Dentists, surgeons, jewellers and watchmakers bend over fine work for hours. They need flip-up binocular loupe glasses: spectacles that shield the eyes and carry a small magnifier before each one. The picture must be upright, and the field as wide as the weight allows. Between close jobs the wearer lifts the magnifiers out of the line of sight, and they stay there.

One stock model must suit most adults, with heads about 150 mm wide. The wearer makes every daily adjustment by finger, without tools. The glasses are wiped several times a day, often over a patient, so nothing may drop off.

The maker is a plastics moulder with a small metal shop and hand assembly. It buys its glass, and has no plant for hard-coating plastic. The works cost should stay under €30.

| Need | Target or limit |
|---|---|
| Volume | 30,000 a year |
| Magnification | at least 3x |
| Working distance | fixed, between 380 and 460 mm |
| Pupil distance | 50 to 68 mm |
| Line of sight | level to 45° down |
| Beam reaching each eye | at least 5 mm wide |
| Height error between the two images | at most 25 arcmin |
| Magnifiers stay put | under twice their own weight |
| Width of the glasses | at most 165 mm |
| Mass | at most 85 g |
| Handling | 5 N on any piece neither breaks nor frees it |
| Eye protection | EN 166, low-energy impact (6 mm ball, 45 m/s) |

# The design

**What hangs on the nose**

Mass and optics pull against each other, so I start with the telescopes. A Keplerian one gives a wide field but an inverted picture. With a 36.5 mm objective and an 11.6 mm eyepiece its lenses stand about 40 + 11.6 = 52 mm apart, and it still needs prisms. A Galilean one with the same focal lengths needs 40 − 11.6 = 28 mm, and its picture is upright. It loses field, but it is the lighter and cheaper one.

At 420 mm the objective forms its image 36.5 + 36.5²/(420 − 36.5) = 40 mm behind its rear principal plane. Magnification is 40/11.6 = 3.45x. A 5 mm beam needs 17 mm of aperture; I take 22.8 mm, because aperture also buys field, and the beam becomes 6.6 mm. The objective is a bought cemented doublet of glasses 670471 and 847238, the eyepiece a plano-concave singlet. Both turn their deep curve toward the work.

The barrels are moulded in ABS. Aluminium with the same walls would weigh 2.6 times as much and need turning inside and out. Only the front ring and the thumbscrews are turned, from aluminium.

**One knob for both eyes**

Two telescopes sliding separately would have to be centred by eye each time. A left-and-right-hand screw keeps them centred, but at 0.5 mm pitch, 12.5 mm of travel for each arm takes 25 turns. I use a pinion between two racks. With 13 teeth of module 0.4 its pitch radius is 2.6 mm, so the stroke takes 275°. A dog under the knob's skirt meets a rib on the housing at both ends, so the teeth are no stop.

The acetal arms lie one over the other in a glass-filled nylon sleeve, 31 mm long with 1 mm walls. Side cores form its bore from both ends, and 0.6° of draft over 15.5 mm opens it by 0.16 mm a side at each mouth. Arms guided by those walls would yaw, so they run on narrow undrafted lands in the corners. A leaf spring presses each arm sideways on to its land with 3.6 N. At a friction coefficient of 0.2 on two faces that gives 1.4 N, against some 0.2 N of telescope weight. A coil spring under the housing adds about 7 N on the knob's shoulder.

Each telescope swivels through 7° about a peg, from parallel to 7° of toe-in. At 420 mm it needs atan(34/420) = 4.6° for a 68 mm pupil distance. A thumbscrew 9.5 mm from the peg locks it.

**Keeping the two images level**

Moulded arms won't hold the telescopes level by themselves. An error of 0.1 mm across an arm's 16 mm head tilts the telescope by 21 arcmin, and the picture by 2.45 times that, about 52. Machined arms and sleeve could do better, but not at this price. Instead each eyepiece sits 0.25 mm off centre in a cell. Turning the cell moves the picture by up to 0.25/11.6 rad = 74 arcmin; sliding it focuses. Both are set on the finished bridge and glued.

**Reaching the eye, and getting out of its way**

With a single hinge the telescope's axis stays at a fixed distance from the pivot, so it meets a given eye at two angles at most. I need height and tilt separately, hence two parallel pivots joined by a pair of acetal links, 13 mm between centres. Swinging forward and down through 148° they lower the bridge by 13 × (cos 15° + cos 17°), about 25 mm.

Friction holds both pivots. An M2 screw squeezes the links on to a 4.6 mm lug through a wave washer, with about 60 N: 60 × 0.2 × 2 faces × 2.45 mm = 59 N mm. The bridge weighs about 45 g. Even if all of it sat at the telescopes' centre, 36 mm from the bracket's pivot with the links stretched out, it would ask for 16 N mm. The nuts sit in hexagon pockets, so one driver takes up wear.

The glass-filled nylon bracket bolts to the brow with two 2.2 mm screws. A 5 N downward push on a telescope's rim acts at most 66 mm before the brow. The screws stand 6.6 mm above the bracket's lower edge, so they share 50 N.

**A frame that holds what it carries**

The front is polycarbonate. Nylon grows by about half a percent in damp air, some 0.3 mm over a 63 mm lens. The protective lenses are also polycarbonate, 1.8 mm thick. A full rim would need a groove all round; a half rim lets them snap in from below, and one mould slide forms both grooves and the hinge holes.

The temples are nylon, which bends round the head, with a soft TPE pad moulded through windows. The TPU nose saddle could simply clip on, but wiping might free it. I give it a T-shaped tongue in a pocket that the bracket shuts. Its 3 × 1.4 mm neck carries 5 N at 1.2 MPa.

**Putting it together**

Inserts and objectives go into the barrels, rings over their mouths, and eyepieces into their cells. The links go on the housing, then the arms with their leaf springs, the knob, and its spring, washer and screw. The front takes the temples, the saddle and then the bracket, which traps the tongue. The bridge is hung on, then the telescopes. The cells go in through the empty rims and are levelled at 60 mm pupil distance, looking 45° down, and glued. The lenses snap in last.

**Against the brief**

- Volume: not shown. Most pieces made in-house are moulded, and the metal ones are turned, stamped or coiled, but the hours for 60,000 rings, 60,000 thumbscrews and 30,000 pairs levelled by hand must be worked out.
- Magnification: met, 3.45x. Working distance: met, 420 mm.
- Pupil distance: met, 45 to 70 mm at the eyepieces.
- Line of sight: missed. The hinges give 0 to 45°, but I estimate that the axis passes through a usual eye only from about 16 to 43° down, as worn. The model still has the 13 mm links; before release they must be made longer, to carry the bridge higher for a level look and lower for 45°, and be tried on wearers. That lengthens the lever on the brow screws, and the image height must then be tested right up to level.
- Beam: met, 6.6 mm.
- Image height: to be tested. I estimate up to 20 arcmin, at 70 mm and looking only 15° down.
- Staying put: 59 N mm against 2 × 16 with the 13 mm links; to be checked again for the longer ones, which load the bracket's pivot more.
- Width: met, 150 mm. Mass: met, 75 g.
- 5 N handling: to be tested, above all on the snapped-in lenses.
- Nothing dropping off: missed. Seven turns take a thumbscrew out and free its telescope; it needs a stop that lets it loosen but not come out, which isn't in the model yet.
- Impact, and grip on a 150 mm head: to be tested.
- Cost: not costed; the glass and the levelling must be priced against the €30 before release. The Galilean layout, moulded barrels and adjustable cells serve it.

Some weak spots stay open. The field is only about 21 mm wide, and sharp over the middle 9 mm; both are estimates. Whether the 10 g still to spare could widen it has to be worked out. Without a hard coat the lenses will scratch, so I must get a price from an outside coater. Flipping the bridge takes a second hand to steady the frame; the buyer has yet to say if that will do. Creep may take 4 to 10 N from each pivot's clamp, so it will want retightening. The brow thins to about 0.7 mm over each lens's gate, and the temples' lower knuckles to 0.85 mm beside the screw; both go into the 5 N test, and get thicker if they crack. The housing's gate must be trimmed flush, because the links' stubs pass it at 0.2 mm.

design.py (build123d, millimetres) builds the pieces and their assembly, and ends with product, the parts list, where each made piece names the folder of its shop programs. Part 1 of 2:

FILE: design.py
"""Flip-up 3.5x binocular loupes on a half-rim safety frame."""
import math
from bisect import bisect
from functools import cache
from itertools import accumulate

from build123d import *


# Right (+x) and left are as seen from the front.
DRAFT = 0.6
SLOPE = math.tan(math.radians(DRAFT))
UP = (Align.CENTER, Align.CENTER, Align.MIN)
DOWN = (Align.CENTER, Align.CENTER, Align.MAX)
NIP = 0.03  # how far a crush pad or a centring flat stands into what it holds

# Front, from the middle to the right seam: x, y of the outer face and its heading; then width, heights of ridge,
# crease, knee and underside, and how far it is drawn in at the knee, at the underside, and behind the underside
FRONT_ROWS = [
    (0, 0, 0, 5, 38.1, 37.3, 23.3, 18.5, 0, 0.2, 0),
    (7.8, 0.5, 5, 5.2, 38.7, 37.5, 23.3, 18.5, 0, 0.2, 0),
    (15.6, 2.2, 10, 5.2, 40.2, 38.8, 23.3, 18.5, 0, 0.2, 0),
    (30.9, 6.4, 20, 5.4, 42.6, 40.8, 23.3, 18.5, 0, 0.2, 0.3),
    (45.2, 13.1, 30, 5.4, 42.6, 40.6, 23.3, 18, 0, 0.2, 0.6),
    (58.1, 22.2, 40, 5.8, 40.9, 38.2, 22.4, 17.7, 0, 0.2, 1.2),
    (66.2, 29.2, 48, 6.4, 39.1, 35.6, 21.4, 17.4, 0, 0.2, 1.8),
    (68.6, 32.3, 58, 6.2, 38.2, 34.8, 21.4, 17.7, 0.3, 1.2, 2),
    (71.5, 41.3, 76, 5.6, 36.7, 33.5, 22.8, 19.1, 0.7, 2.6, 1.6),
    (73.9, 50.5, 90, 6, 35.4, 32.5, 24.8, 20, 1.2, 3.8, 0.8)]
EDGE_R = 0.8
SEAT_Y = 0.4
WRAP_Y, WRAP_R = 91.5, 88.5  # axis and mean radius of the lenses' curve
WINDOW = [(10.7, 31.1), (11.6, 34.2), (14.2, 35.6), (21.9, 37.6), (30.1, 38.9), (38.9, 39.1), (47.6, 38.2), (55.9, 36.5), (61.2, 34.7), (64.2, 32.8), (65.4, 29.6), (65.4, 24.3), (64.9, 19.9), (65, 18.3), (65.7, 16.9)]
REAR_LIP = 1.6  # how far the rear lip reaches past the front lip at the outer rim
NOSE_LIP = 2  # how far the nose rim's lips widen downward
NOSE = [(0, 26.7), (3.6, 25.8), (5.7, 22.4), (7.2, 15.6)]
NOTCH_AT, NOTCH_R = (5.7, 21.3), 1  # notch in each side of the nose arch that the saddle snaps into

# Protective lens of even thickness, seen along its middle normal, which is turned by LENS_TURN
LENS_TURN, LENS_T, LENS_HALF, LENS_PLAY = 27, 1.8, 31.4, 0.02
LENS_TOP = [(-LENS_HALF, 35.4), (-26.2, 37.4), (-19, 38.9), (-10.7, 39.8), (-1, 39.9), (8.7, 39.2), (18.5, 37.3), (25.3, 35.3), (LENS_HALF, 32.5)]
LENS_FOOT = [(LENS_HALF, 17), (29.4, 10.7), (26.7, 6.6), (23.8, 5.4), (14.6, 3.9), (4.4, 2.6), (-5.8, 1.7), (-17.5, 1.7), (-23.8, 2.9), (-27.7, 6), (-30.1, 11.7), (-LENS_HALF, 19.4)]
GROOVE_TOP, GROOVE_FLARE = 40.6, 0.4  # the groove widens downward, for draft
LENS_GATE_U, LENS_GATE_W, RELIEF = -4, 3, 0.5  # the lens's gate on its top edge, and the room that the groove leaves round its vestige
BARB, BARB_H = 0.9, 3  # snap barb on each side edge
BARB_Z = {-1: 28, 1: 23.5}  # at the nose and at the outer edge, where the pocket's core passes under the hinge lug
OVERTRAVEL = 0.3  # how far the barbs pass their ledges before the lens meets the groove's roof
CRUSH_Z, CRUSH_W, CRUSH_H = 21.5, 0.9, 3  # crush pads on both faces of each side edge

# Temple, from its hinge: y, x of the outer face, then as for the front
HINGE_X, HINGE_Y = 68.9, 46.5
SEAM_GAP = 0.3
BUTT_X, BUTT_W, BUTT_H = 3.1, 1.3, 5  # pad in the seam that the open temple butts on
TEMPLE_ROWS = [
    (-3, 3.2, 5.8, 36.3, 33.2, 25.3, 19.8, 1.2, 3.6),
    (4, 5, 6, 35.4, 32.5, 24.8, 20, 1.2, 3.8),
    (14.5, 5.9, 5, 33.6, 31.3, 23.8, 20.4, 0.8, 2.8),
    (26.5, 6, 4.6, 31.5, 29.6, 22.4, 19.8, 0.5, 2.4),
    (39, 5.1, 4.2, 28.9, 27.2, 20.7, 18.3, 0.3, 2),
    (45, 4.2, 4, 27.6, 26.2, 19.4, 17.2, 0.2, 1.6),
    (49.5, 3.4, 3.8, 26.5, 25.3, 20.4, 18.7, 0.2, 1.4),
    (60.5, 1.4, 3.7, 24.1, 23, 18.3, 17, 0.1, 1.2),
    (71, -1.4, 3.6, 21.6, 20.6, 15.6, 14.4, 0, 1.2),
    (82, -5.1, 3.6, 19, 18, 11.9, 10.7, 0, 1.2),
    (91.5, -9, 3.6, 16.2, 15.3, 7.4, 6.2, 0, 1.2),
    (99.5, -12.3, 3.6, 13.5, 12.5, 3.3, 2.1, 0, 1.2),
    (107, -15.8, 3.6, 10.7, 9.7, 1.5, 0.3, 0, 1.2),
    (114, -19.1, 3.5, 8, 7, 1.2, 0, 0, 1.2),
    (118.5, -21.6, 3.3, 5.6, 4.9, 1.6, 0.6, 0, 1.1),
    (120.5, -22.9, 2.6, 3.9, 3.3, 2.2, 1.7, 0, 0.8)]
KNUCKLE_R, KNUCKLE_PLAY, KNUCKLE_TOP = 2, 0.3, 34.6
GATE_FLAT = 0.3  # flat across the knuckles' noses, so that the gate's vestige clears the front
FORK_Z, FORK_GAP, FORK_LUG, NOTCH_Z = 27, 2.6, 2, 23.3
HINGE_SCREW_D, HINGE_SCREW_L, HINGE_PILOT, HINGE_HOLE_L = 1.6, 8, 1.3, 8.6
EYE_R, EYE_RUN = 2 * HINGE_SCREW_D, 10  # the front's hinge lug round its screw, and how far its rib runs forward into the end piece
# Temple pad: y, x of its middle, thickness, heights of its lower and upper edge
PAD_ROWS = [(57.5, 0.3, 4.2, 18.9, 20.2), (60, -0.2, 5.4, 18.3, 21.4), (71, -3.1, 5.4, 15.6, 19.6), (82, -6.8, 5.4, 12.2, 17.3), (91.5, -10.7, 5.4, 7.8, 14.6),
            (99.5, -14, 5.4, 3.7, 11.9), (106, -17, 5.4, 1.9, 9.3), (111, -19.4, 5.4, 1.7, 7.3), (113, -20.4, 4.6, 2.9, 5.6)]
SCOOPS, SCOOP_R = [(-6.3, 56.6, 19.9), (-26.1, 110.7, 4.3)], 5
DIMPLE_PITCH, DIMPLE_R, DIMPLE_DEEP = 1.8, 0.6, 0.2
PAD_WINDOWS, PAD_KEY = 4, 0.5  # key: how far the pad laps over its windows

# Nose saddle: outer line of its arch where it embraces the front and at its rear, and its outline from the side
SADDLE_FRONT_Y, SADDLE_BEND_Y, SADDLE_REAR_Y, SADDLE_WALL = -0.8, 6, 18, 2.4
SADDLE_FRONT = [(0, 27.9), (4.6, 26.5), (7, 22), (9, 10.5)]
SADDLE_REAR = [(0, 29), (8.5, 27), (15.5, 21.5), (19.5, 10.5)]
SADDLE_SIDE = [(8.5, 30), (11, 26), (15, 21.5), (16, 16.5), (12.5, 12.5), (6.5, 12.5)]
RIM_W, RIM_STEP = 1.5, 0.6  # the wings' edge is stepped down to a softer rim
SADDLE_LIP = (17, 25)  # heights between which its lip lies before the front
TONGUE_Y, TONGUE_T, TONGUE_W, TONGUE_PLAY = 0.6, 1.4, 3, 0.1  # T-shaped tongue on its crown, keyed into the front behind the bracket
TEE_Z, TEE_W, TEE_H, TEE_R = 29.7, 6, 2, 0.5  # the tongue's head

BRACKET_W, BRACKET_T, BRACKET_TOP, BRACKET_LOW = 14, 3.8, 38.3, 27.3
FOOT_Y, FOOT_TOP = -8.2, 29.3  # the foot ends behind the links
FIX_X, FIX_Z, FIX_SEAT = 3.9, 33.9, 2
WELL_D, WELL_DEEP = 3.4, 0.7  # well in the bracket's back, over the vestige of the front's sprue
TAP_D, TAP_L, TAP_PILOT, TAP_HEAD = 2.2, 6.5, 1.9, 4.2  # thread-forming screws
LINK_W, LINK_R, LUG_W = 18, 3.4, 4.6
LINK_L, LINK_LEAN, WAIST = 13, 15, 3.6
STUB_PLAY, STOP_R = 0.2, 4.8  # the links' stubs between the lugs meet the lugs' necks
PIVOT_D, PIVOT_L, PIVOT_HOLE, PIVOT_HEAD, POCKET_DEEP = 2, 16, 2.2, 4, 3  # ISO 7045 M2
NUT_AF, NUT_H, NUT_LOCK = 4, 1.6, 0.6  # ISO 10511 M2
WAVE_D, WAVE_T, SHIM_T = 5, 0.5, 0.3  # DIN 137 M2 on ISO 7089 M2, under each pivot screw's head
SWING_RANGE, FLIP_RANGE, FOLD_RANGE = (-148, 1), (-12, 133), (0, 90)  # degrees

# Bridge, about the middle of the housing
BRIDGE_Y, BRIDGE_Z, DECLINE = -27, 32.2, 15
HOUSING_L, HOUSING_W, HOUSING_H, HOUSING_WALL = 31, 13.2, 7, 1
TILT_Y, TILT_Z, NECK_TOP = 11.6, 1.8, 1.2
BOSS_D, SKIRT_Z, SKIRT_GAP = 9.1, 5.9, 0.4  # the knob's skirt stands clear of the housing's boss
DOG_AT, DOG_ARC, DOG_T = 35, 40, 0.85  # a dog under the skirt meets a rib on the boss at both ends of the stroke
CUP_D, CUP_BORE, CUP_H = 8.4, 6.4, 2.4
SLIDE_PLAY, RAIL_W, STRIP_T = 0.1, 0.8, 0.9
LAND_W, LAND_H = 1.7, 0.1  # the sleeve's lands, which have no draft
LEAF_X, LEAF_L, LEAF_W, LEAF_T, LEAF_R = 3.1, 16, 0.8, 0.35, 6  # side spring of each arm
LEAF_POCKET, LEAF_FREE = 0.6, 8  # free: degrees that it is bent further than it sits, for 3.6 N
SCOPE_X, SCOPE_Y, TOE_IN, SWIVEL = 24.3, 6.6, 3, 7
ARM_W, ARM_FRONT, ARM_LOW = 7.2, -5.9, -3.7
STROKE_IN, STROKE_OUT = 2.5, 10  # pupil distance 45 to 70
MODULE, TEETH, SHIFT, PRESSURE = 0.4, 13, 0.35, 20
BACKLASH, TIP_CUT = 0.14, 0.05  # off the racks' flanks and tips, with room for the pinion's draft
KNOB_TOP_D, KNOB_D, KNOB_H, SKIRT_D, SKIRT_H, FLUTES = 7.6, 9.6, 7.2, 11.2, 0.8, 14
JOURNAL_D, SPIGOT_D, TURN_PLAY, KNOB_PILOT, KNOB_ROOF = 7.2, 4.4, 0.25, 1.85, 3.2
SPRING_D, SPRING_WIRE, SPRING_L, SPRING_FREE, SPRING_COILS = 5.8, 0.5, 3, 7, 2.3
WASHER_D, WASHER_BORE, WASHER_T = 6, 2.7, 0.5  # ISO 7089 M2.5
THUMB_D, THUMB_H, THUMB_DOME, COLLAR_D, COLLAR_H = 10, 3.4, 0.6, 6, 2
KNURL_TEETH, KNURL_DEEP = 34, 0.25
STUD_D, STUD_PITCH, STUD_L, THREAD_L = 3, 0.5, 9.5, 5.5
INSERT_D, INSERT_KNURL, INSERT_L = 4, 4.6, 3  # heat-set insert M3: the hole that it is sold for, and its knurl
INSERT_HOLE, INSERT_FLOOR = 4.2, 0.9
PEG_D, PEG_H, PEG_Y, PEG_PLAY = 2.5, 2, 9.5, 0.15  # the barrel swivels on this peg, and the thumbscrew runs in a slot

# Galilean telescope, along y from the face of its ring. The objective images the work 40 mm behind its rear
# principal plane, at the eyepiece's focus, which gives 3.5x. Both lenses turn their deep curve toward the work
WORK_DISTANCE = 420
RING_D, RING_L, RING_LIP, RING_BREAK, APERTURE = 27.4, 5.2, 0.9, 0.15, 22.8
GUARD = 0.3  # how far the objective's crown lies behind the ring's face
MOUTH_D, TAIL_D, TAIL_L, BARREL_L = 25.6, 16.6, 1.8, 32
MOUTH_L = 8  # the cone starts behind the ring, to leave a wall round the objective
BLOCK_Y, BLOCK_Z = 18.5, 12.8
OBJECTIVE_D, OBJECTIVE_EDGE, OBJECTIVE_SAGS, OBJECTIVE_F, OBJECTIVE_BACK = 23.5, 4.5, (3.2, 0.3), 36.5, 31.7  # back: rear face to focus
EYEPIECE_D, EYEPIECE_EDGE, EYEPIECE_SAG, EYEPIECE_F = 12, 3.3, 2.3, -11.6  # plano-concave, of glass 773496
CELL_BORE, CELL_LIP, RIB_R, EYE_STOP_D, ECCENTRIC = 14.7, 2.5, 0.5, 10.4, 0.25
FLANGE_D, FLANGE_T, KEY_D = 15.4, 0.9, 1.2  # the cell's flange, with a notch for the key that sets it
GLUE_GAP, FOCUS_PLAY = 0.2, 0.4

SLEEVE_W, SLEEVE_H = HOUSING_W - 2 * HOUSING_WALL, HOUSING_H - 2 * HOUSING_WALL
GUIDE_Y, GUIDE_Z = SLEEVE_W / 2 - LAND_H, LAND_H - SLEEVE_H / 2  # faces of the side and floor lands
ARM_TOP, ARM_HALF = SLEEVE_H / 2 - 2 * SLIDE_PLAY, GUIDE_Y - 2 * SLIDE_PLAY
ARM_MID = (ARM_TOP + GUIDE_Z) / 2
LEDGE_Y = RAIL_W + SLIDE_PLAY - ARM_HALF  # the land that guides the upper arm
ARM_TAIL = 2 * (STROKE_IN + SLIDE_PLAY) - SCOPE_X + ARM_W / 2  # stays clear of the other arm's head
LEAF_Y = ARM_HALF - LEAF_POCKET
LEAF_Z = ARM_TOP - ARM_MID - LEAF_W / 2  # above or below ARM_MID, level with the land that takes the leaf's push
LEAF_H = GUIDE_Y - LEAF_Y
LEAF_SLOPE = math.degrees(math.atan((LEAF_H - LEAF_T + 0.01) / (LEAF_L / 2)))
PITCH_R = MODULE * TEETH / 2
DATUM = PITCH_R + SHIFT * MODULE
RACK_TIP, RACK_ROOT, RACK_DEEP = DATUM - MODULE + TIP_CUT, DATUM + 1.25 * MODULE, ARM_TOP - ARM_MID - STRIP_T
RACK_REACH = STROKE_OUT + math.pi * MODULE
PINION_LOW = SLEEVE_H / 2 - 0.3
FEED = math.radians(PITCH_R)  # an arm's travel for one degree of the knob
KNOB_RANGE = (-STROKE_IN / FEED, STROKE_OUT / FEED)
PEG_AT = Vector(SCOPE_X, SCOPE_Y) + Vector(0, -PEG_Y).rotate(Axis.Z, -TOE_IN)
OBJECTIVE_Y = GUARD + OBJECTIVE_SAGS[0]
IMAGE_Y = OBJECTIVE_Y + OBJECTIVE_EDGE + OBJECTIVE_SAGS[1] + OBJECTIVE_BACK + OBJECTIVE_F**2 / (WORK_DISTANCE - OBJECTIVE_F)
EYEPIECE_Y = IMAGE_Y + EYEPIECE_F - EYEPIECE_SAG
CELL_Y = EYEPIECE_Y - CELL_LIP
FLANGE_Y = BARREL_L + FOCUS_PLAY - CELL_Y
SEAM = FRONT_ROWS[-1][1] - HINGE_Y
BRIDGE = Location((0, BRIDGE_Y, BRIDGE_Z), (DECLINE, 0, 0))
TILT_AT = (BRIDGE * Pos(0, TILT_Y, TILT_Z)).position
LINK = Location(TILT_AT, (LINK_LEAN, 0, 0))
SWING_AT = (LINK * Pos(0, 0, -LINK_L)).position
LENS_PLACE = Location((0, WRAP_Y, 0), (0, 0, LENS_TURN))


def flow(rows, count):
    """Rows at even steps along smooth curves that pass through the given ones without overshoot."""
    steps = [math.dist(a[:2], b[:2]) for a, b in zip(rows, rows[1:])]
    run = [0, *accumulate(steps)]
    rates = [[(v - u) / h for u, v in zip(a, b)] for a, b, h in zip(rows, rows[1:], steps)]
    slopes = [rates[0], *([2 * p * q / (p + q) if p * q > 0 else 0 for p, q in zip(a, b)] for a, b in zip(rates, rates[1:])), rates[-1]]
    for i in range(count):
        s = run[-1] * i / (count - 1)
        k = min(bisect(run, s), len(steps)) - 1
        h, t = steps[k], (s - run[k]) / steps[k]
        yield [a + (b - a) * t * t * (3 - 2 * t) + h * t * (1 - t) * (p * (1 - t) - q * t) for a, b, p, q in zip(rows[k], rows[k + 1], slopes[k], slopes[k + 1])]


def section(x, y, heading, corners, radius=EDGE_R):
    """An upright section with rounded corners, each given as (inward from x, y; height)."""
    inward = Vector(0, 1).rotate(Axis.Z, heading)
    points = [Vector(x, y, z) + inward * u for u, z in corners]
    toward = lambda a, b: a + (b - a) * min(radius / (b - a).length, 0.4)
    bends = [Edge.make_bezier(toward(b, a), b, toward(b, c)) for a, b, c in zip(points[-1:] + points, points, points[1:] + points)]
    return Face(Wire([edge for a, b in zip(bends, bends[1:] + bends) for edge in (a, Edge.make_line(a @ 1, b @ 0))]))


def facets(width, ridge, crease, knee, low, lean, bevel, tuck=0):
    """Corners of the section that front and temples share."""
    return [(width, ridge), (0, crease), (lean, knee), (bevel, low), (width - tuck, low)]


def across(y):
    """A plane for sketches in x and z."""
    return Plane.XZ.offset(-y)


def outline(*runs):
    """A face bounded by a curve through each run of points, and straight lines between the runs."""
    with BuildSketch() as face:
        with BuildLine():
            for run, following in zip(runs, runs[1:] + runs):
                if len(run) > 1:
                    Spline(*run)
                Line(run[-1], following[0])
        make_face()
    return face.sketch


def arch(half):
    """Points of a symmetric arch from those of its right half."""
    return [(-x, z) for x, z in half[:0:-1]] + half


def taper(z, d, height, way=1):
    """A drafted boss on the z axis, d across at z; a negative height goes down, and way -1 widens it, for a bore."""
    return Solid.make_cone(d / 2, d / 2 - way * abs(height) * SLOPE, abs(height), Plane((0, 0, z), z_dir=(0, 0, height)))


def wrap(radius):
    """An upright cylinder about the axis of the lenses' curve."""
    return Pos(0, WRAP_Y, -40) * Rot(0, 0, 90) * Solid.make_cylinder(radius, 120)


def opening(rear):
    """Window and nose opening before or behind the groove, drafted away from it."""
    with BuildPart() as room:
        for y, grow in ((0, -0.2), (50, 0.5)) if rear else ((-2, 0.3), (36, -0.2)):
            edge = [(x - grow + (2 * grow - REAR_LIP * rear) * (x - WINDOW[0][0]) / (WINDOW[-1][0] - WINDOW[0][0]), z + grow) for x, z in WINDOW]
            with BuildSketch(across(y)):
                add(outline([(edge[0][0] + NOSE_LIP, 10)], edge, [(edge[-1][0], 10)]))
        loft(ruled=True)
        with BuildSketch(across(WRAP_Y - WRAP_R)):
            add(outline(arch(NOSE)))
            with Locations(NOTCH_AT):
                Circle(NOTCH_R)
        extrude(amount=8, both=True)
        add(wrap(WRAP_R), mode=Mode.INTERSECT if rear else Mode.SUBTRACT)
    return room.part


def groove_outline(more=0):
    """The groove seen along the lens's normal: the lens's top edge with a relief over its gate, and drafted sides."""
    roof = [(u * (1 + (LENS_PLAY / 2 + more) / LENS_HALF), z + LENS_PLAY / 2 + more) for u, z in LENS_TOP]
    with BuildPart() as room:
        with BuildSketch(Plane.XZ):
            add(outline(roof, *([(side * (LENS_HALF + GROOVE_FLARE + more), -1)] for side in (1, -1))))
            with Locations((LENS_GATE_U, max(z for _, z in roof))):
                Rectangle(LENS_GATE_W + 2 * (RELIEF + more), 2 * RELIEF)
        extrude(amount=2 * WRAP_R)
    return room.part


def wedge(half):
    """A curved wall about the z axis that widens downward like the groove."""
    with BuildPart() as wall:
        with BuildSketch(Plane.YZ):
            Polygon((-WRAP_R - half - GROOVE_FLARE, 0), (-WRAP_R + half + GROOVE_FLARE, 0), (-WRAP_R + half, GROOVE_TOP), (-WRAP_R - half, GROOVE_TOP), align=None)
        revolve(axis=Axis.Z)
    return wall.part


def groove():
    """The room of the right lens in the rim, open downward."""
    return LENS_PLACE * (wedge((LENS_T + LENS_PLAY) / 2) & groove_outline())


@cache
def catches():
    """Pockets, cored from behind, that the barbs of the right lens snap into."""
    with BuildPart() as room:
        for side, z in BARB_Z.items():
            u, r = side * (LENS_HALF + BARB + 0.15), WRAP_R + LENS_T / 2 + 0.15
            tip = (LENS_PLACE * Pos(u, -math.sqrt(r * r - u * u))).position
            x0, x1 = (tip.X - 4, tip.X) if side > 0 else (tip.X - 1.1, tip.X + 2.4)
            with BuildSketch(across(tip.Y - 0.6 * (side > 0))):
                with Locations((x0, z - OVERTRAVEL)):
                    Rectangle(x1 - x0, OVERTRAVEL + BARB_H + 0.2, align=Align.MIN)
            extrude(amount=-20, taper=-DRAFT)
    return room.part


@cache
def notch():
    """Room for the right temple's fork in the end piece; a lug is left across it."""
    reach = KNUCKLE_R + KNUCKLE_PLAY
    with BuildPart() as room:
        with BuildSketch(Plane.XY.offset(NOTCH_Z - 10)) as plan:
            Polygon((-8, -reach), (reach, -reach), (reach + 0.15, 8), (-8, 8), align=None)
            fillet(plan.vertices().sort_by_distance((reach, -reach))[0], KNUCKLE_R)
        extrude(amount=30)
        with Locations((0, -reach, NOTCH_Z)):
            Box(16, 8 + reach, 10, align=(Align.CENTER, Align.MIN, Align.MAX))
        with Locations((0, EYE_R, FORK_Z)):
            Box(20, 20, FORK_GAP, align=(Align.CENTER, Align.MAX, Align.MIN), mode=Mode.SUBTRACT)
    return Pos(HINGE_X, HINGE_Y) * room.part


def tongue(play=0):
    """The nose saddle's tongue, or with play its pocket in the bracket's seat."""
    with BuildPart() as key:
        with BuildSketch(across(TONGUE_Y + TONGUE_T + play)), Locations((0, TEE_Z)):
            RectangleRounded(TEE_W + 2 * play, TEE_H + 2 * play, TEE_R + play)
            Rectangle(TONGUE_W + 2 * play, TEE_Z - NOSE[1][1], align=(Align.CENTER, Align.MAX))
        extrude(amount=TONGUE_T + (TONGUE_Y if play else 0))
    return key.part

@cache
def make_front():
    with BuildPart() as front:
        loft([section(x, y, heading, facets(*rest)) for x, y, heading, *rest in flow(FRONT_ROWS, 36)])
        with BuildPart() as rib:  # a drafted rib widens the hinge lug on its inner side
            with BuildSketch(across(HINGE_Y - EYE_RUN)), Locations((HINGE_X, FORK_Z)):
                Rectangle(EYE_R + (EYE_RUN + EYE_R) * SLOPE, FORK_GAP, align=(Align.MAX, Align.MIN))
            extrude(amount=-EYE_RUN - EYE_R, taper=DRAFT)
            fillet(rib.edges().group_by(Axis.Y)[-1].sort_by(Axis.X)[0], KNUCKLE_R)
        with BuildSketch(Plane((HINGE_X, HINGE_Y, FORK_Z))):  # the lug's faces are flat under the knuckles
            Polygon((-KNUCKLE_R - 0.1, -6), (0, -6), (0, KNUCKLE_R), (-KNUCKLE_R, KNUCKLE_R), align=None)
        extrude(amount=FORK_GAP)
        with Locations((HINGE_X + BUTT_X, HINGE_Y + SEAM, FORK_Z + FORK_GAP / 2)):
            Box(BUTT_W, 2 * SEAM_GAP, BUTT_H)
        add([opening(False), opening(True), groove(), catches(), notch(), tongue(TONGUE_PLAY)], mode=Mode.SUBTRACT)
        with BuildSketch(Plane((0, SEAT_Y, FIX_Z), x_dir=(1, 0, 0), z_dir=(0, -1, -SLOPE))):  # flat seat for the bracket
            Rectangle(40, 100)
        extrude(amount=2, mode=Mode.SUBTRACT)
        with BuildSketch(across(0)):
            with Locations((FIX_X, FIX_Z)):
                Circle(TAP_PILOT / 2)
        extrude(amount=-10, taper=DRAFT, mode=Mode.SUBTRACT)
        with Locations((HINGE_X, HINGE_Y, FORK_Z)):
            Cylinder(HINGE_SCREW_D / 2 + 0.05, 3 * FORK_GAP, mode=Mode.SUBTRACT)
        mirror(about=Plane.YZ)
    return front.part


@cache
def make_right_lens():
    with BuildPart() as lens:
        with Locations((0, WRAP_R)):
            Cylinder(WRAP_R + LENS_T / 2, 50, align=UP)
            Cylinder(WRAP_R - LENS_T / 2, 50, align=UP, mode=Mode.SUBTRACT)
        with BuildPart():  # crush pads, which wedge in the groove
            with Locations((0, 0, CRUSH_Z)), GridLocations(2 * LENS_HALF, 0, 2, 1):
                Box(2 * CRUSH_W, 40, CRUSH_H)
            add(Pos(0, WRAP_R) * wedge((LENS_T + LENS_PLAY) / 2 + NIP), mode=Mode.INTERSECT)
        with BuildSketch(Plane.XZ):
            add(outline(LENS_TOP, LENS_FOOT))
            for side, z in BARB_Z.items():
                Polygon(*[(side * (LENS_HALF + u), z + h) for u, h in ((-1, 0), (BARB, 0), (BARB, 1), (0, BARB_H))][::side], align=None)
        extrude(amount=20, both=True, mode=Mode.INTERSECT)
    return lens.part


def make_left_lens():
    return mirror(make_right_lens(), about=Plane.YZ)


@cache
def make_right_temple():
    with BuildPart() as temple:
        loft([section(x, y, 90, facets(*rest)) for y, x, *rest in flow(TEMPLE_ROWS, 52)])
        with BuildSketch(Plane.YZ):  # windows that key the pad, with ribs between them
            stations = list(flow(PAD_ROWS[1:-1], 4 * PAD_WINDOWS + 1))
            for k in range(PAD_WINDOWS):
                rows = stations[4 * k + 1:4 * k + 5]
                Polygon(*[(y, low + PAD_KEY) for y, *_, low, _ in rows], *[(y, top - PAD_KEY) for y, *_, top in rows[::-1]], align=None)
        extrude(amount=40, both=True, mode=Mode.SUBTRACT)
        with Locations(SCOOPS):  # a scoop at each end of the pad
            Sphere(SCOOP_R, rotation=(0, 0, 180), mode=Mode.SUBTRACT)
        with BuildPart(mode=Mode.SUBTRACT):  # all but the fork is cut away before the seam
            with Locations((0, SEAM + SEAM_GAP)):
                Box(20, 20, 100, align=(Align.CENTER, Align.MAX, Align.CENTER))
            for low, top in ((FORK_Z - FORK_LUG, FORK_Z), (FORK_Z + FORK_GAP, KNUCKLE_TOP)):
                with BuildSketch(Plane.XY.offset(low)):
                    Circle(KNUCKLE_R)
                    with Locations((KNUCKLE_R, 0)):
                        Rectangle(3 * KNUCKLE_R, 2 * SEAM, align=(Align.MAX, Align.MIN))
                    with Locations((0, -KNUCKLE_R)):
                        Rectangle(2 * KNUCKLE_R, 2 * GATE_FLAT, mode=Mode.SUBTRACT)
                extrude(amount=top - low, mode=Mode.SUBTRACT)
        with Locations((0, 0, FORK_Z - FORK_LUG)):
            Cylinder(HINGE_SCREW_D / 2 + 0.05, FORK_LUG, align=UP, mode=Mode.SUBTRACT)
            Cylinder(HINGE_PILOT / 2, HINGE_HOLE_L, align=UP, mode=Mode.SUBTRACT)
    return temple.part


def make_left_temple():
    return mirror(make_right_temple(), about=Plane.YZ)


@cache
def pad_body():
    """The right pad's outer form, with the dimples of its grip."""
    rows = list(flow(PAD_ROWS, round((PAD_ROWS[-1][0] - PAD_ROWS[0][0]) / DIMPLE_PITCH)))
    with BuildPart() as pad:
        loft([section(x, y, 90, [(t / 2, top), (-t / 2, top), (-t / 2, low), (t / 2, low)], 0.7) for y, x, t, low, top in rows])
        with Locations([(x - t / 2 - DIMPLE_R + DIMPLE_DEEP, y, z) for i, (y, x, t, low, top) in enumerate(rows[2:-2]) for k in range(-2, 3)
                        if low + 1.15 < (z := (low + top) / 2 + (k + i % 2 / 2) * DIMPLE_PITCH) < top - 1.15]):
            Sphere(DIMPLE_R, rotation=(0, 0, 180), mode=Mode.SUBTRACT)
    return pad.part


@cache
def make_right_pad():
    with BuildPart() as pad:
        add(pad_body())
        add(make_right_temple(), mode=Mode.SUBTRACT)
    return pad.part


def make_left_pad():
    return mirror(make_right_pad(), about=Plane.YZ)


def saddle_arch(inset):
    """The room under the saddle's outer face, or under a face that lies further in."""
    with BuildPart() as room:
        for y, half in ((SADDLE_FRONT_Y - 1, SADDLE_FRONT), (SADDLE_BEND_Y, SADDLE_FRONT), (SADDLE_REAR_Y, SADDLE_REAR)):
            with BuildSketch(across(y)):
                add(outline(arch([(x - inset * share, z - inset * math.sqrt(1 - share**2)) for (x, z), share in zip(half, (0, 0.6, 0.95, 1))])))
        loft(ruled=True)
    return room.part


@cache
def make_nose_pad():
    """Pushed up on to the nose arch, which lies in its channel; its legs spring out into the arch's notches.
    Its tongue is bent forward on the way and springs into its pocket, where the bracket shuts it in."""
    low, high = SADDLE_LIP
    with BuildPart() as pad:
        add(saddle_arch(0))
        add(saddle_arch(SADDLE_WALL), mode=Mode.SUBTRACT)
        with BuildSketch(Plane.YZ):
            add(outline(SADDLE_SIDE, *([corner] for corner in ((3, low), (SADDLE_FRONT_Y, low), (SADDLE_FRONT_Y, high), (TONGUE_Y, high), (TONGUE_Y, SADDLE_SIDE[0][1])))))
        extrude(amount=30, both=True, mode=Mode.INTERSECT)
        with BuildPart(mode=Mode.SUBTRACT):
            with BuildSketch(Plane.YZ):
                add(outline([(y - RIM_W, z) for y, z in SADDLE_SIDE[:-2]], [(SADDLE_SIDE[-2][0] - RIM_W / 2, SADDLE_SIDE[-2][1] - 1)], [(SADDLE_REAR_Y, SADDLE_SIDE[-2][1] - 1)], [(SADDLE_REAR_Y, SADDLE_SIDE[0][1])]))
            extrude(amount=30, both=True)
            add(saddle_arch(RIM_STEP), mode=Mode.SUBTRACT)
        add(make_front(), mode=Mode.SUBTRACT)
        add(tongue())
    return pad.part


def stub_corner(angle):
    """How far the corner of a link's stub lies beside its pivot, when the link leans away by that angle."""
    return WAIST / 2 * math.cos(math.radians(angle)) - (LINK_R + STUB_PLAY) * math.sin(math.radians(angle))


@cache
def make_bracket():
    face, y, z = SEAT_Y - BRACKET_T, SWING_AT.Y, SWING_AT.Z
    upper, lower = y + stub_corner(LINK_LEAN - SWING_RANGE[1]), y + stub_corner(180 - LINK_LEAN + SWING_RANGE[0])
    with BuildPart() as bracket:
        with BuildSketch(Plane.YZ) as side:
            Polygon((SEAT_Y + (FIX_Z - BRACKET_LOW) * SLOPE, BRACKET_LOW), (SEAT_Y - (BRACKET_TOP - FIX_Z) * SLOPE, BRACKET_TOP), (face + 0.15, BRACKET_TOP), (face, FOOT_TOP), (FOOT_Y, FOOT_TOP), (FOOT_Y, BRACKET_LOW), align=None)
            fillet(side.vertices().sort_by_distance((face, FOOT_TOP))[0], 4)
            fillet(side.vertices().sort_by_distance((face, BRACKET_TOP))[0], 0.5)
        extrude(amount=BRACKET_W, both=True)
        with BuildSketch(across(SEAT_Y + 1)) as rear:
            Polygon(*arch([(0, BRACKET_TOP), (BRACKET_W / 2 - 0.15, BRACKET_TOP), (BRACKET_W / 2, BRACKET_LOW)]), align=None)
            fillet(rear.vertices().group_by(Axis.Y)[-1].filter_by(lambda v: abs(v.X) > 1), 0.8)
        extrude(amount=20, mode=Mode.INTERSECT)
        with BuildSketch(Plane.YZ):  # lug, and its neck with the two faces that end the swing
            Polygon((lower, z - STOP_R), (y + LINK_R, z - STOP_R), (face - 2, BRACKET_LOW), (face - 2, FOOT_TOP), (upper, FOOT_TOP), (upper, z), (lower, z), align=None)
            with Locations((y, z)):
                Circle(LINK_R)
                Circle(PIVOT_HOLE / 2, mode=Mode.SUBTRACT)
        extrude(amount=LUG_W / 2, both=True)
        with Locations(across(FOOT_Y)), GridLocations(2 * FIX_X, 0, 2, 1), Locations((0, FIX_Z)):
            CounterBoreHole(TAP_D / 2 + 0.1, TAP_HEAD / 2 + 0.1, SEAT_Y - FIX_SEAT - FOOT_Y)
        with BuildSketch(across(SEAT_Y)), Locations((0, FIX_Z)):
            Circle(WELL_D / 2)
        extrude(amount=WELL_DEEP, both=True, mode=Mode.SUBTRACT)
    return bracket.part


@cache
def make_link():
    """The right link, with the upper pivot's nut and the lower one's head; turned end for end, it is the left one."""
    with BuildPart() as link:
        with BuildSketch(Plane.YZ.offset(LUG_W / 2)) as side:
            Rectangle(WAIST, LINK_L)
            with GridLocations(0, LINK_L, 1, 2):
                Circle(LINK_R)
            fillet(side.vertices().filter_by(lambda v: abs(v.Y) < LINK_L / 2 - 1), 1.5)
        extrude(amount=(LINK_W - LUG_W) / 2, taper=DRAFT)
        with Locations((STUB_PLAY, 0)):
            Box(LUG_W / 2 - STUB_PLAY, WAIST, LINK_L - 2 * (LINK_R + STUB_PLAY), align=(Align.MIN, Align.CENTER, Align.CENTER))
        with Locations(Plane.YZ.offset(LINK_W / 2)):
            with Locations((0, LINK_L / 2)):
                Hole(PIVOT_HOLE / 2, LINK_W)
            with Locations((0, -LINK_L / 2)):
                CounterBoreHole(PIVOT_HOLE / 2, WAVE_D / 2 + 0.05, POCKET_DEEP, LINK_W)
        with BuildSketch(Plane.YZ.offset(LINK_W / 2)):
            with Locations((0, LINK_L / 2)):
                RegularPolygon(NUT_AF / 2 + 0.05, 6, major_radius=False, rotation=90)
        extrude(amount=-POCKET_DEEP, mode=Mode.SUBTRACT)
    return link.part


@cache
def sleeve():
    """The housing's bore. It is drafted toward both mouths, but for straight lands in its corners, which guide the arms."""
    with BuildPart() as room:
        with BuildSketch(Plane.YZ):
            Rectangle(SLEEVE_W, SLEEVE_H)
        extrude(amount=HOUSING_L, both=True, taper=-DRAFT)
        with BuildSketch(Plane.YZ):
            with Locations((0, GUIDE_Z)):
                Rectangle(2 * GUIDE_Y, HOUSING_H, align=(Align.CENTER, Align.MIN))
            Rectangle(2 * (GUIDE_Y - LAND_W), HOUSING_H)
            Rectangle(HOUSING_W, 2 * (RACK_DEEP + SLIDE_PLAY))
        extrude(amount=HOUSING_L, both=True, mode=Mode.INTERSECT)
        with Locations((STROKE_IN + 3 * SLIDE_PLAY - HOUSING_L / 2, LEDGE_Y, RACK_DEEP + SLIDE_PLAY)):
            Box(2 * HOUSING_L, 2, 2, align=(Align.MIN, Align.MAX, Align.MIN), mode=Mode.SUBTRACT)
    return room.part


def sector(inner, low, high, start, end):
    """Part of a ring under the knob's skirt, from one angle to the other."""
    with BuildPart() as part:
        with BuildSketch(Plane.XZ.rotated((0, 0, start))), Locations((inner, low)):
            Rectangle(SKIRT_D / 2 - 0.05 - inner, high - low, align=Align.MIN)
        revolve(axis=Axis.Z, revolution_arc=end - start)
    return part.part


@cache
def make_housing():
    under = stub_corner(FLIP_RANGE[0] + 90 + LINK_LEAN - DECLINE)  # the neck's underside ends the downward tilt
    with BuildPart() as housing:
        with BuildSketch(Plane.XY.offset(TILT_Z)) as plan:
            Rectangle(HOUSING_L, HOUSING_W + 0.1)
        extrude(amount=HOUSING_H / 2 - TILT_Z, taper=DRAFT)
        extrude(plan.sketch, amount=-HOUSING_H / 2 - TILT_Z, taper=DRAFT)
        fillet([edge for k in (0, -1) for edge in housing.faces().sort_by(Axis.Z)[k].edges()], 0.5)
        add([taper(HOUSING_H / 2, BOSS_D, SKIRT_Z - SKIRT_GAP - HOUSING_H / 2), taper(-HOUSING_H / 2, CUP_D, -CUP_H)])
        add(sector(JOURNAL_D / 2, HOUSING_H / 2, SKIRT_Z - SKIRT_GAP, DOG_AT + DOG_ARC - KNOB_RANGE[0], DOG_AT + 360 - KNOB_RANGE[1]))
        add(taper(-HOUSING_H / 2, CUP_BORE, -CUP_H, -1), mode=Mode.SUBTRACT)
        with BuildSketch(Plane.YZ):
            with Locations((TILT_Y, TILT_Z)):
                Circle(LINK_R)
                with Locations((0, NECK_TOP)):
                    Rectangle(TILT_Y - HOUSING_W / 2 + 0.5, NECK_TOP - under, align=Align.MAX)
                Circle(PIVOT_HOLE / 2, mode=Mode.SUBTRACT)
        extrude(amount=LUG_W / 2, both=True)
        add(sleeve(), mode=Mode.SUBTRACT)
        add([taper(ARM_TOP, JOURNAL_D + TURN_PLAY, HOUSING_H, -1), taper(-ARM_TOP, SPIGOT_D + TURN_PLAY + 0.05, -HOUSING_H, -1)], mode=Mode.SUBTRACT)
    return housing.part


def post(levels):
    """An arm's head or a barrel's block, round about the thumbscrew; each level is (height, inset)."""
    with BuildPart() as block:
        for z, inset in levels:
            r, front = ARM_W / 2 - inset, ARM_FRONT - SCOPE_Y + inset
            with BuildSketch(Plane.XY.offset(z)):
                with BuildLine():
                    Polyline((r, 0), (r, front), (-r, front), (-r, 0))
                    ThreePointArc((-r, 0), (0, r), (r, 0))
                make_face()
        loft(ruled=True)
    return block.part


def nest(side):
    """Where an arm is thinned to a strip, for the other arm's rack to lie on."""
    with BuildPart() as room:
        with BuildSketch(Plane.XY.offset(ARM_MID)):
            with Locations((side * (RACK_REACH + 2 * STROKE_IN + 0.3), side * (2 * SLIDE_PLAY - RACK_TIP))):
                Rectangle(2 * HOUSING_L, ARM_HALF, align=Align.MAX if side > 0 else Align.MIN)
        extrude(amount=RACK_DEEP, both=True)
    return room.part


def leaf_pocket(side):
    """Where an arm's side spring lies, behind its rack; open toward the sleeve's roof or floor."""
    with BuildPart() as room:
        with Locations((-side * LEAF_X, side * (LEAF_Y + 1), ARM_MID + side * (LEAF_Z - LEAF_W / 2 + 2))):
            Box(LEAF_L + 2 * SLIDE_PLAY, 2, 4)
    return room.part


def rack_arm(side):
    """Side 1: the right arm, which lies on top, with its teeth behind the pinion. Side -1: the left one, with its teeth before it.
    Its side spring presses the edge opposite the rack on to a land of the sleeve, in line with that land, so the arm isn't twisted."""
    inner, tail, pitch, slope = SCOPE_X - ARM_W / 2, ARM_TAIL, math.pi * MODULE, math.tan(math.radians(PRESSURE))
    (front, rear), phase = (LEDGE_Y, ARM_HALF) if side > 0 else (-ARM_HALF, GUIDE_Y), (side < 0) * (TEETH % 2) / 2
    with BuildPart() as arm:
        with BuildSketch(Plane.XY.offset(ARM_MID + side * SLIDE_PLAY)):
            with Locations((side * (tail + inner + 1) / 2, (front + rear) / 2)):
                Rectangle(inner + 1 - tail, rear - front)
        extrude(amount=side * (ARM_TOP - ARM_MID - SLIDE_PLAY))
        with Locations((side * (HOUSING_L / 2 - RACK_REACH) / 2, side * (RACK_TIP + ARM_HALF) / 2, ARM_MID)):
            Box(HOUSING_L / 2 + RACK_REACH, ARM_HALF - RACK_TIP, 2 * RACK_DEEP)
        add(nest(side), mode=Mode.SUBTRACT)
        with BuildSketch():
            with Locations((side * (STROKE_IN - STROKE_OUT) / 2, side * (RACK_TIP - RACK_ROOT) / 2)):
                Rectangle(STROKE_IN + STROKE_OUT + 2 * (DATUM + 2 * MODULE), RACK_TIP + RACK_ROOT)
            gap = [(way * (pitch / 4 + BACKLASH / 2 + (DATUM - y) * slope), side * y) for way, y in ((-1, RACK_TIP), (1, RACK_TIP), (1, RACK_ROOT), (-1, RACK_ROOT))]
            with Locations([(side * (k + phase) * pitch, 0) for k in range(-10, 4)]):
                Polygon(*gap[::side], align=None)
        extrude(amount=SLEEVE_H, both=True, mode=Mode.SUBTRACT)
        with Locations((side * SCOPE_X, SCOPE_Y)):
            add(post([(ARM_LOW, 0.07), (0, 0), (ARM_TOP - 0.3, 0.04), (ARM_TOP, 0.3)]))
        if side < 0:  # rail before the upper arm; inside the sleeve it passes under that arm's land
            for end, top in ((-tail, ARM_MID + RACK_DEEP), (-HOUSING_L / 2, ARM_TOP)):
                with Locations((end, front, top)):
                    Box(inner + 1 + end, RAIL_W, top - GUIDE_Z, align=(Align.MAX, Align.MIN, Align.MAX))
        add(leaf_pocket(side), mode=Mode.SUBTRACT)
        swing = PEG_Y * math.sin(math.radians(SWIVEL))
        with BuildSketch(), Locations((side * (PEG_AT.X + swing / 2), SCOPE_Y)):  # its ends stop the swivel
            SlotOverall(STUD_D + swing, STUD_D + 0.2)
        extrude(amount=10, both=True, mode=Mode.SUBTRACT)
        with BuildSketch(Plane.XY.offset(ARM_LOW)):  # hole for the barrel's peg, and a pocket that cores the head
            with Locations((side * PEG_AT.X, PEG_AT.Y)):
                Circle((PEG_D + PEG_PLAY) / 2)
            with Locations((side * SCOPE_X, SCOPE_Y - PEG_Y / 2)):
                Rectangle(ARM_W / 2, PEG_Y / 2 - 0.5)
        extrude(amount=-ARM_LOW + 0.5, taper=DRAFT, mode=Mode.SUBTRACT)
    return arm.part


@cache
def make_right_arm():
    return rack_arm(1)


@cache
def make_left_arm():
    return rack_arm(-1)

@cache
def make_leaf_spring():
    """A shallow V whose ends lie in an arm's pocket, and whose crown bears on a land of the sleeve."""
    rise = LEAF_L / 2 * math.tan(math.radians(LEAF_SLOPE))
    with BuildPart() as leaf:
        with BuildSketch() as side:
            Polygon((-LEAF_L / 2, 0), (0, rise), (LEAF_L / 2, 0), (LEAF_L / 2, LEAF_T), (0, rise + LEAF_T), (-LEAF_L / 2, LEAF_T), align=None)
            fillet(side.vertices().sort_by_distance((0, rise))[0], LEAF_R)
            fillet(side.vertices().sort_by(Axis.Y)[-1], LEAF_R + LEAF_T)
        extrude(amount=LEAF_W / 2, both=True)
    return leaf.part


def pinion_tooth():
    """One involute tooth, pointing along y, drafted toward its lower end."""
    angle, involute = math.radians(PRESSURE), lambda a: math.tan(a) - a
    base, root = PITCH_R * math.cos(angle), SPIGOT_D / 2 - MODULE
    half = lambda r: (math.pi / 2 + 2 * SHIFT * math.tan(angle)) / TEETH + involute(angle) - involute(math.acos(base / r))
    with BuildPart() as tooth:
        for z in (-PINION_LOW, ARM_TOP):
            flank = [(r * math.sin(half(r)) + z * SLOPE, r * math.cos(half(r)) + z * SLOPE * (r > PITCH_R)) for r in (base, DATUM, DATUM + MODULE)]
            with BuildSketch(Plane.XY.offset(z)):
                with BuildLine():
                    mirror(ThreePointArc(*flank), about=Plane.YZ)
                    (x, y), (u, v) = flank[0], flank[-1]
                    Polyline((x, y), (x - 0.07, root), (0.07 - x, root), (-x, y))
                    Line((u, v), (-u, v))
                make_face()
        loft(ruled=True)
    return tooth.part


@cache
def make_knob():
    """The spring draws its journal's shoulder down on the arms, which holds them on the floor lands and keeps the setting."""
    foot, top, end = SKIRT_Z + SKIRT_H, SKIRT_Z + SKIRT_H + KNOB_H, -HOUSING_H / 2 - SPRING_L
    with BuildPart() as knob:
        with BuildSketch(Plane.XZ) as half:
            Polygon((0, top), (0, SKIRT_Z), (SKIRT_D / 2, SKIRT_Z), (SKIRT_D / 2, foot), (KNOB_D / 2, foot), (KNOB_TOP_D / 2, top), align=None)
            fillet(half.vertices().sort_by_distance((KNOB_TOP_D / 2, top))[0], 0.5)
            fillet(half.vertices().sort_by_distance((SKIRT_D / 2, foot))[0], 0.3)
        revolve(axis=Axis.Z)
        add([taper(ARM_TOP, JOURNAL_D, SKIRT_Z - ARM_TOP, -1), taper(end, SPIGOT_D, ARM_TOP - end, -1)])
        add(sector(SKIRT_D / 2 - 0.05 - DOG_T, HOUSING_H / 2 + SKIRT_GAP, SKIRT_Z, DOG_AT, DOG_AT + DOG_ARC))
        with PolarLocations(0, TEETH):
            add(pinion_tooth())
        add(taper(end, KNOB_PILOT, top - end - KNOB_ROOF), mode=Mode.SUBTRACT)  # the screw's pilot hole runs on, to core the knob
        lean = math.degrees(math.atan((KNOB_D - KNOB_TOP_D) / 2 / KNOB_H))
        with Locations((0, 0, foot + 0.2)), PolarLocations(KNOB_D / 2 + 0.15, FLUTES):
            Cylinder(0.5, KNOB_H, rotation=(0, 1 - lean, 0), align=UP, mode=Mode.SUBTRACT)
    return knob.part


@cache
def make_thumbscrew():
    rim, r = COLLAR_H + THUMB_H, THUMB_D / 2
    with BuildPart() as screw:
        with BuildSketch(Plane.XZ):
            with BuildLine():
                Polyline((0, rim + THUMB_DOME), (0, -STUD_L), (STUD_D / 2 - 0.4, -STUD_L), (STUD_D / 2, 0.4 - STUD_L), (STUD_D / 2, 0), (COLLAR_D / 2, 0), (COLLAR_D / 2, COLLAR_H),
                         (r - 0.3, COLLAR_H), (r, COLLAR_H + 0.3), (r, rim - 0.2), (r - 0.2, rim))
                TangentArc((0, rim + THUMB_DOME), (r - 0.2, rim), tangent=(1, 0))
            make_face()
        revolve(axis=Axis.Z)
        for lean in (-30, 30):  # diamond knurl
            with Locations((0, 0, COLLAR_H + THUMB_H / 2)), PolarLocations(r - KNURL_DEEP + math.sqrt(0.5), KNURL_TEETH), Locations(Rot(lean, 0, 0)):
                Box(1, 1, 2 * THUMB_H, rotation=(0, 0, 45), mode=Mode.SUBTRACT)
    return screw.part


def turned(*points):
    """A solid of revolution about y from points (diameter, y)."""
    with BuildPart() as part:
        with BuildSketch():
            Polygon(*[(d / 2, y) for d, y in points], align=None)
        revolve(axis=Axis.Y)
    return part.part


def seat(d, mouth, floor):
    """A drafted bore along y with three straight flats that nip a lens, and so centre it; the glue lies between them."""
    with BuildPart() as room:
        add(turned((0, mouth), (d + GLUE_GAP, mouth), (d + GLUE_GAP - 2 * abs(floor - mouth) * SLOPE, floor), (0, floor)))
        with BuildSketch(Plane.XZ):
            RegularPolygon(d / 2 - NIP, 3, major_radius=False, rotation=-90)
        extrude(amount=-BARREL_L, mode=Mode.INTERSECT)
    return room.part


@cache
def make_barrel():
    shoulder = OBJECTIVE_Y + OBJECTIVE_EDGE + OBJECTIVE_SAGS[1] * (1 - (1 - 1 / OBJECTIVE_D) ** 2)
    mouth, throat, floor = RING_LIP, CELL_Y - FOCUS_PLAY, BLOCK_Z - INSERT_HOLE - INSERT_FLOOR
    with BuildPart() as barrel:
        add(turned((0, mouth), (MOUTH_D, mouth), (MOUTH_D, MOUTH_L), (TAIL_D, BARREL_L - TAIL_L), (TAIL_D, BARREL_L - 0.2), (TAIL_D - 0.4, BARREL_L), (0, BARREL_L)))
        with Locations((0, BLOCK_Y)):
            add(post([(BLOCK_Z - 6, 0), (BLOCK_Z, 0.1)]))
        with Locations((0, BLOCK_Y - PEG_Y, BLOCK_Z)):
            Cylinder(PEG_D / 2, PEG_H, align=UP)
        with BuildPart(mode=Mode.SUBTRACT):
            add(turned((0, shoulder), (OBJECTIVE_D - 1, shoulder), (CELL_BORE, throat), (CELL_BORE, BARREL_L), (0, BARREL_L)))
            with Locations(Location((0, BLOCK_Y - INSERT_KNURL / 2 - INSERT_FLOOR, floor), (-DRAFT, 0, 0))):  # a flat shuts the insert's hole against dust
                Box(MOUTH_D, BARREL_L, 5, align=(Align.CENTER, Align.MIN, Align.MIN), mode=Mode.SUBTRACT)
        add(seat(OBJECTIVE_D, mouth, shoulder), mode=Mode.SUBTRACT)
        with Locations((0, BLOCK_Y)):
            add(taper(BLOCK_Z, INSERT_D, -INSERT_HOLE), mode=Mode.SUBTRACT)
    return barrel.part


@cache
def make_ring():
    bore, c = MOUTH_D + GLUE_GAP, RING_BREAK
    return turned((APERTURE, 0), (RING_D - 2 * c, 0), (RING_D, c), (RING_D, RING_L - c), (RING_D - 2 * c, RING_L), (bore, RING_L), (bore, RING_LIP), (APERTURE, RING_LIP))


@cache
def make_eyepiece_cell():
    """Set by its flange on a collimator, with both telescopes clamped on the assembled bridge: sliding it focuses, and turning its
    eccentric seat levels the image with the other telescope's. Three crush ribs centre it in the barrel, and hold it while glue is run in."""
    d, end = CELL_BORE - GLUE_GAP, FLANGE_Y + FLANGE_T
    with BuildPart() as cell:
        add(turned((EYEPIECE_D, 0), (d - 2 * FLANGE_Y * SLOPE, 0), (d, FLANGE_Y), (FLANGE_D, FLANGE_Y), (FLANGE_D, end), (EYE_STOP_D, end), (EYE_STOP_D, CELL_LIP)))
        with BuildSketch(across(FLANGE_Y)), PolarLocations(CELL_BORE / 2 + NIP - RIB_R, 3):
            Circle(RIB_R)
        extrude(amount=FLANGE_Y - RIB_R)
        with Locations((ECCENTRIC, 0)):
            add(seat(EYEPIECE_D, end, CELL_LIP), mode=Mode.SUBTRACT)
        with BuildSketch(across(FLANGE_Y)), Locations((0, -FLANGE_D / 2)):
            Circle(KEY_D / 2)
        extrude(amount=-FLANGE_T, mode=Mode.SUBTRACT)
    return cell.part


def glass(d, edge, front, rear):
    """A lens on the y axis whose faces bulge by front and rear."""
    with BuildPart() as lens:
        with BuildSketch():
            with BuildLine():
                TangentArc((0, -front), (d / 2, 0), tangent=(1, 0))
                if rear:
                    TangentArc((0, edge + rear), (d / 2, edge), tangent=(1, 0))
                else:
                    Line((0, edge), (d / 2, edge))
                Line((d / 2, 0), (d / 2, edge))
                Line((0, -front), (0, edge + rear))
            make_face()
        revolve(axis=Axis.Y)
    return lens.part


def make_objective():
    return glass(OBJECTIVE_D, OBJECTIVE_EDGE, *OBJECTIVE_SAGS)


def make_eyepiece():
    return glass(EYEPIECE_D, EYEPIECE_EDGE, -EYEPIECE_SAG, 0)


def screw(d, length, head, high, cross=True):
    """A pan-head screw with a cross recess or a slot."""
    with BuildPart() as part:
        Cylinder(head / 2, high, align=UP)
        fillet(part.edges().sort_by(Axis.Z)[-1], high * 0.45)
        with Locations((0, 0, high)), PolarLocations(0, 1 + cross, angular_range=180):
            Box(head * (0.55 if cross else 2), d / 4, high, mode=Mode.SUBTRACT)
        Cylinder(d / 2, length, align=DOWN)
    return part.part


def tube(d, bore, length, align=UP):
    with BuildPart() as part:
        Cylinder(d / 2, length, align=align)
        Hole(bore / 2)
    return part.part


def make_spring():
    return tube(SPRING_D, SPRING_D - 2 * SPRING_WIRE, SPRING_L)


def make_nut():
    with BuildPart() as nut:
        with BuildSketch():
            RegularPolygon(NUT_AF / 2, 6, major_radius=False)
            Circle(PIVOT_D / 2, mode=Mode.SUBTRACT)
        extrude(amount=NUT_H)
        add(tube(NUT_AF - 0.2, PIVOT_D, NUT_H + NUT_LOCK))
    return nut.part


if __name__ == "__main__":
    SIDES = (1, -1)
    hinges = [Pos(side * HINGE_X, HINGE_Y) for side in SIDES]
    lenses = [Location((0, WRAP_Y, 0), (0, 0, side * LENS_TURN)) * Pos(0, -WRAP_R) for side in SIDES]
    posts = [BRIDGE * Pos(side * SCOPE_X, SCOPE_Y) for side in SIDES]
    scopes = [at * Rot(0, 0, -side * TOE_IN) * Pos(0, -BLOCK_Y, ARM_LOW - BLOCK_Z) for at, side in zip(posts, SIDES)]
    links = [LINK * Pos(0, 0, -LINK_L / 2) * Rot(0, turn, 0) for turn in (0, 180)]
    pivots = [at * Location((LINK_W / 2 - POCKET_DEEP, 0, -LINK_L / 2), (0, 90, 0)) for at in links]
    spring_end = BRIDGE * Pos(0, 0, -HOUSING_H / 2 - SPRING_L)
    tapping_screw = screw(TAP_D, TAP_L, TAP_HEAD, 1.8)
    assembly = Compound(children=[
        Location() * make_front(),  # Front-1
        lenses[0] * make_right_lens(),  # Right lens-1
        lenses[1] * make_left_lens(),  # Left lens-1
        Location() * make_nose_pad(),  # Nose pad-1
        hinges[0] * make_right_temple(),  # Right temple-1
        hinges[1] * make_left_temple(),  # Left temple-1
        hinges[0] * make_right_pad(),  # Right pad-1
        hinges[1] * make_left_pad(),  # Left pad-1
        *[at * Location((0, 0, FORK_Z - FORK_LUG), (180, 0, 0)) * screw(HINGE_SCREW_D, HINGE_SCREW_L, 2.5, 0.9, cross=False) for at in hinges],  # Temple screw
        Location() * make_bracket(),  # Bracket-1
        *[Location((side * FIX_X, SEAT_Y - FIX_SEAT, FIX_Z), (90, 0, 0)) * tapping_screw for side in SIDES],  # Bracket screw
        *[at * make_link() for at in links],  # Link
        *[at * tube(WAVE_D, PIVOT_HOLE, SHIM_T) for at in pivots],  # Pivot washer
        *[at * Pos(0, 0, SHIM_T) * tube(WAVE_D, PIVOT_HOLE, WAVE_T) for at in pivots],  # Wave washer
        *[at * Pos(0, 0, SHIM_T + WAVE_T) * screw(PIVOT_D, PIVOT_L, PIVOT_HEAD, 1.6) for at in pivots],  # Pivot screw
        *[at * Pos(-LINK_L, 0) * make_nut() for at in pivots],  # Pivot nut
        BRIDGE * make_housing(),  # Housing-1
        BRIDGE * make_right_arm(),  # Right arm-1
        BRIDGE * make_left_arm(),  # Left arm-1
        *[BRIDGE * Rot(0, 0, turn) * Pos(-LEAF_X, LEAF_Y, ARM_MID + side * LEAF_Z) * make_leaf_spring() for turn, side in zip((0, 180), SIDES)],  # Leaf spring
        BRIDGE * make_knob(),  # Knob-1
        spring_end * make_spring(),  # Spring-1
        spring_end * Pos(0, 0, -WASHER_T) * tube(WASHER_D, WASHER_BORE, WASHER_T),  # Washer-1
        spring_end * Location((0, 0, -WASHER_T), (180, 0, 0)) * tapping_screw,  # Knob screw-1
        *[at * Pos(0, 0, ARM_TOP) * make_thumbscrew() for at in posts],  # Thumbscrew
        *[at * make_barrel() for at in scopes],  # Barrel
        *[at * Pos(0, 0, ARM_LOW) * tube(INSERT_D, STUD_D, INSERT_L, DOWN) for at in posts],  # Insert
        *[at * Pos(0, OBJECTIVE_Y) * make_objective() for at in scopes],  # Objective
        *[at * make_ring() for at in scopes],  # Ring
        *[at * Pos(ECCENTRIC, EYEPIECE_Y) * make_eyepiece() for at in scopes],  # Eyepiece
        *[at * Pos(0, CELL_Y) * make_eyepiece_cell() for at in scopes],  # Eyepiece cell
    ])

    def made(name, material, finish, **more):
        return {name: {"folder": name.lower().replace(" ", "_"), "material": material, "finish": finish, **more}}

    def put(copy, way, travel):
        return {"put": [copy], "from": way, "travel": travel}

    def pivot(n, side):
        return [put(f"Pivot nut-{3 - n}", (-side, 0, 0), 6), *(put(f"{name}-{n}", (side, 0, 0), 20) for name in ("Pivot washer", "Wave washer", "Pivot screw"))]

    HANDS = ((1, "Right", 1), (2, "Left", -1))
    up, sight = BRIDGE.z_axis.direction, [at.y_axis.direction for at in scopes]
    PURPLE, BLACK = "#7d2a80 plastic", "black plastic"
    product = {
        "name": "Flip-up binocular loupes 3.5x, 420 mm",
        "yearly": 30000,
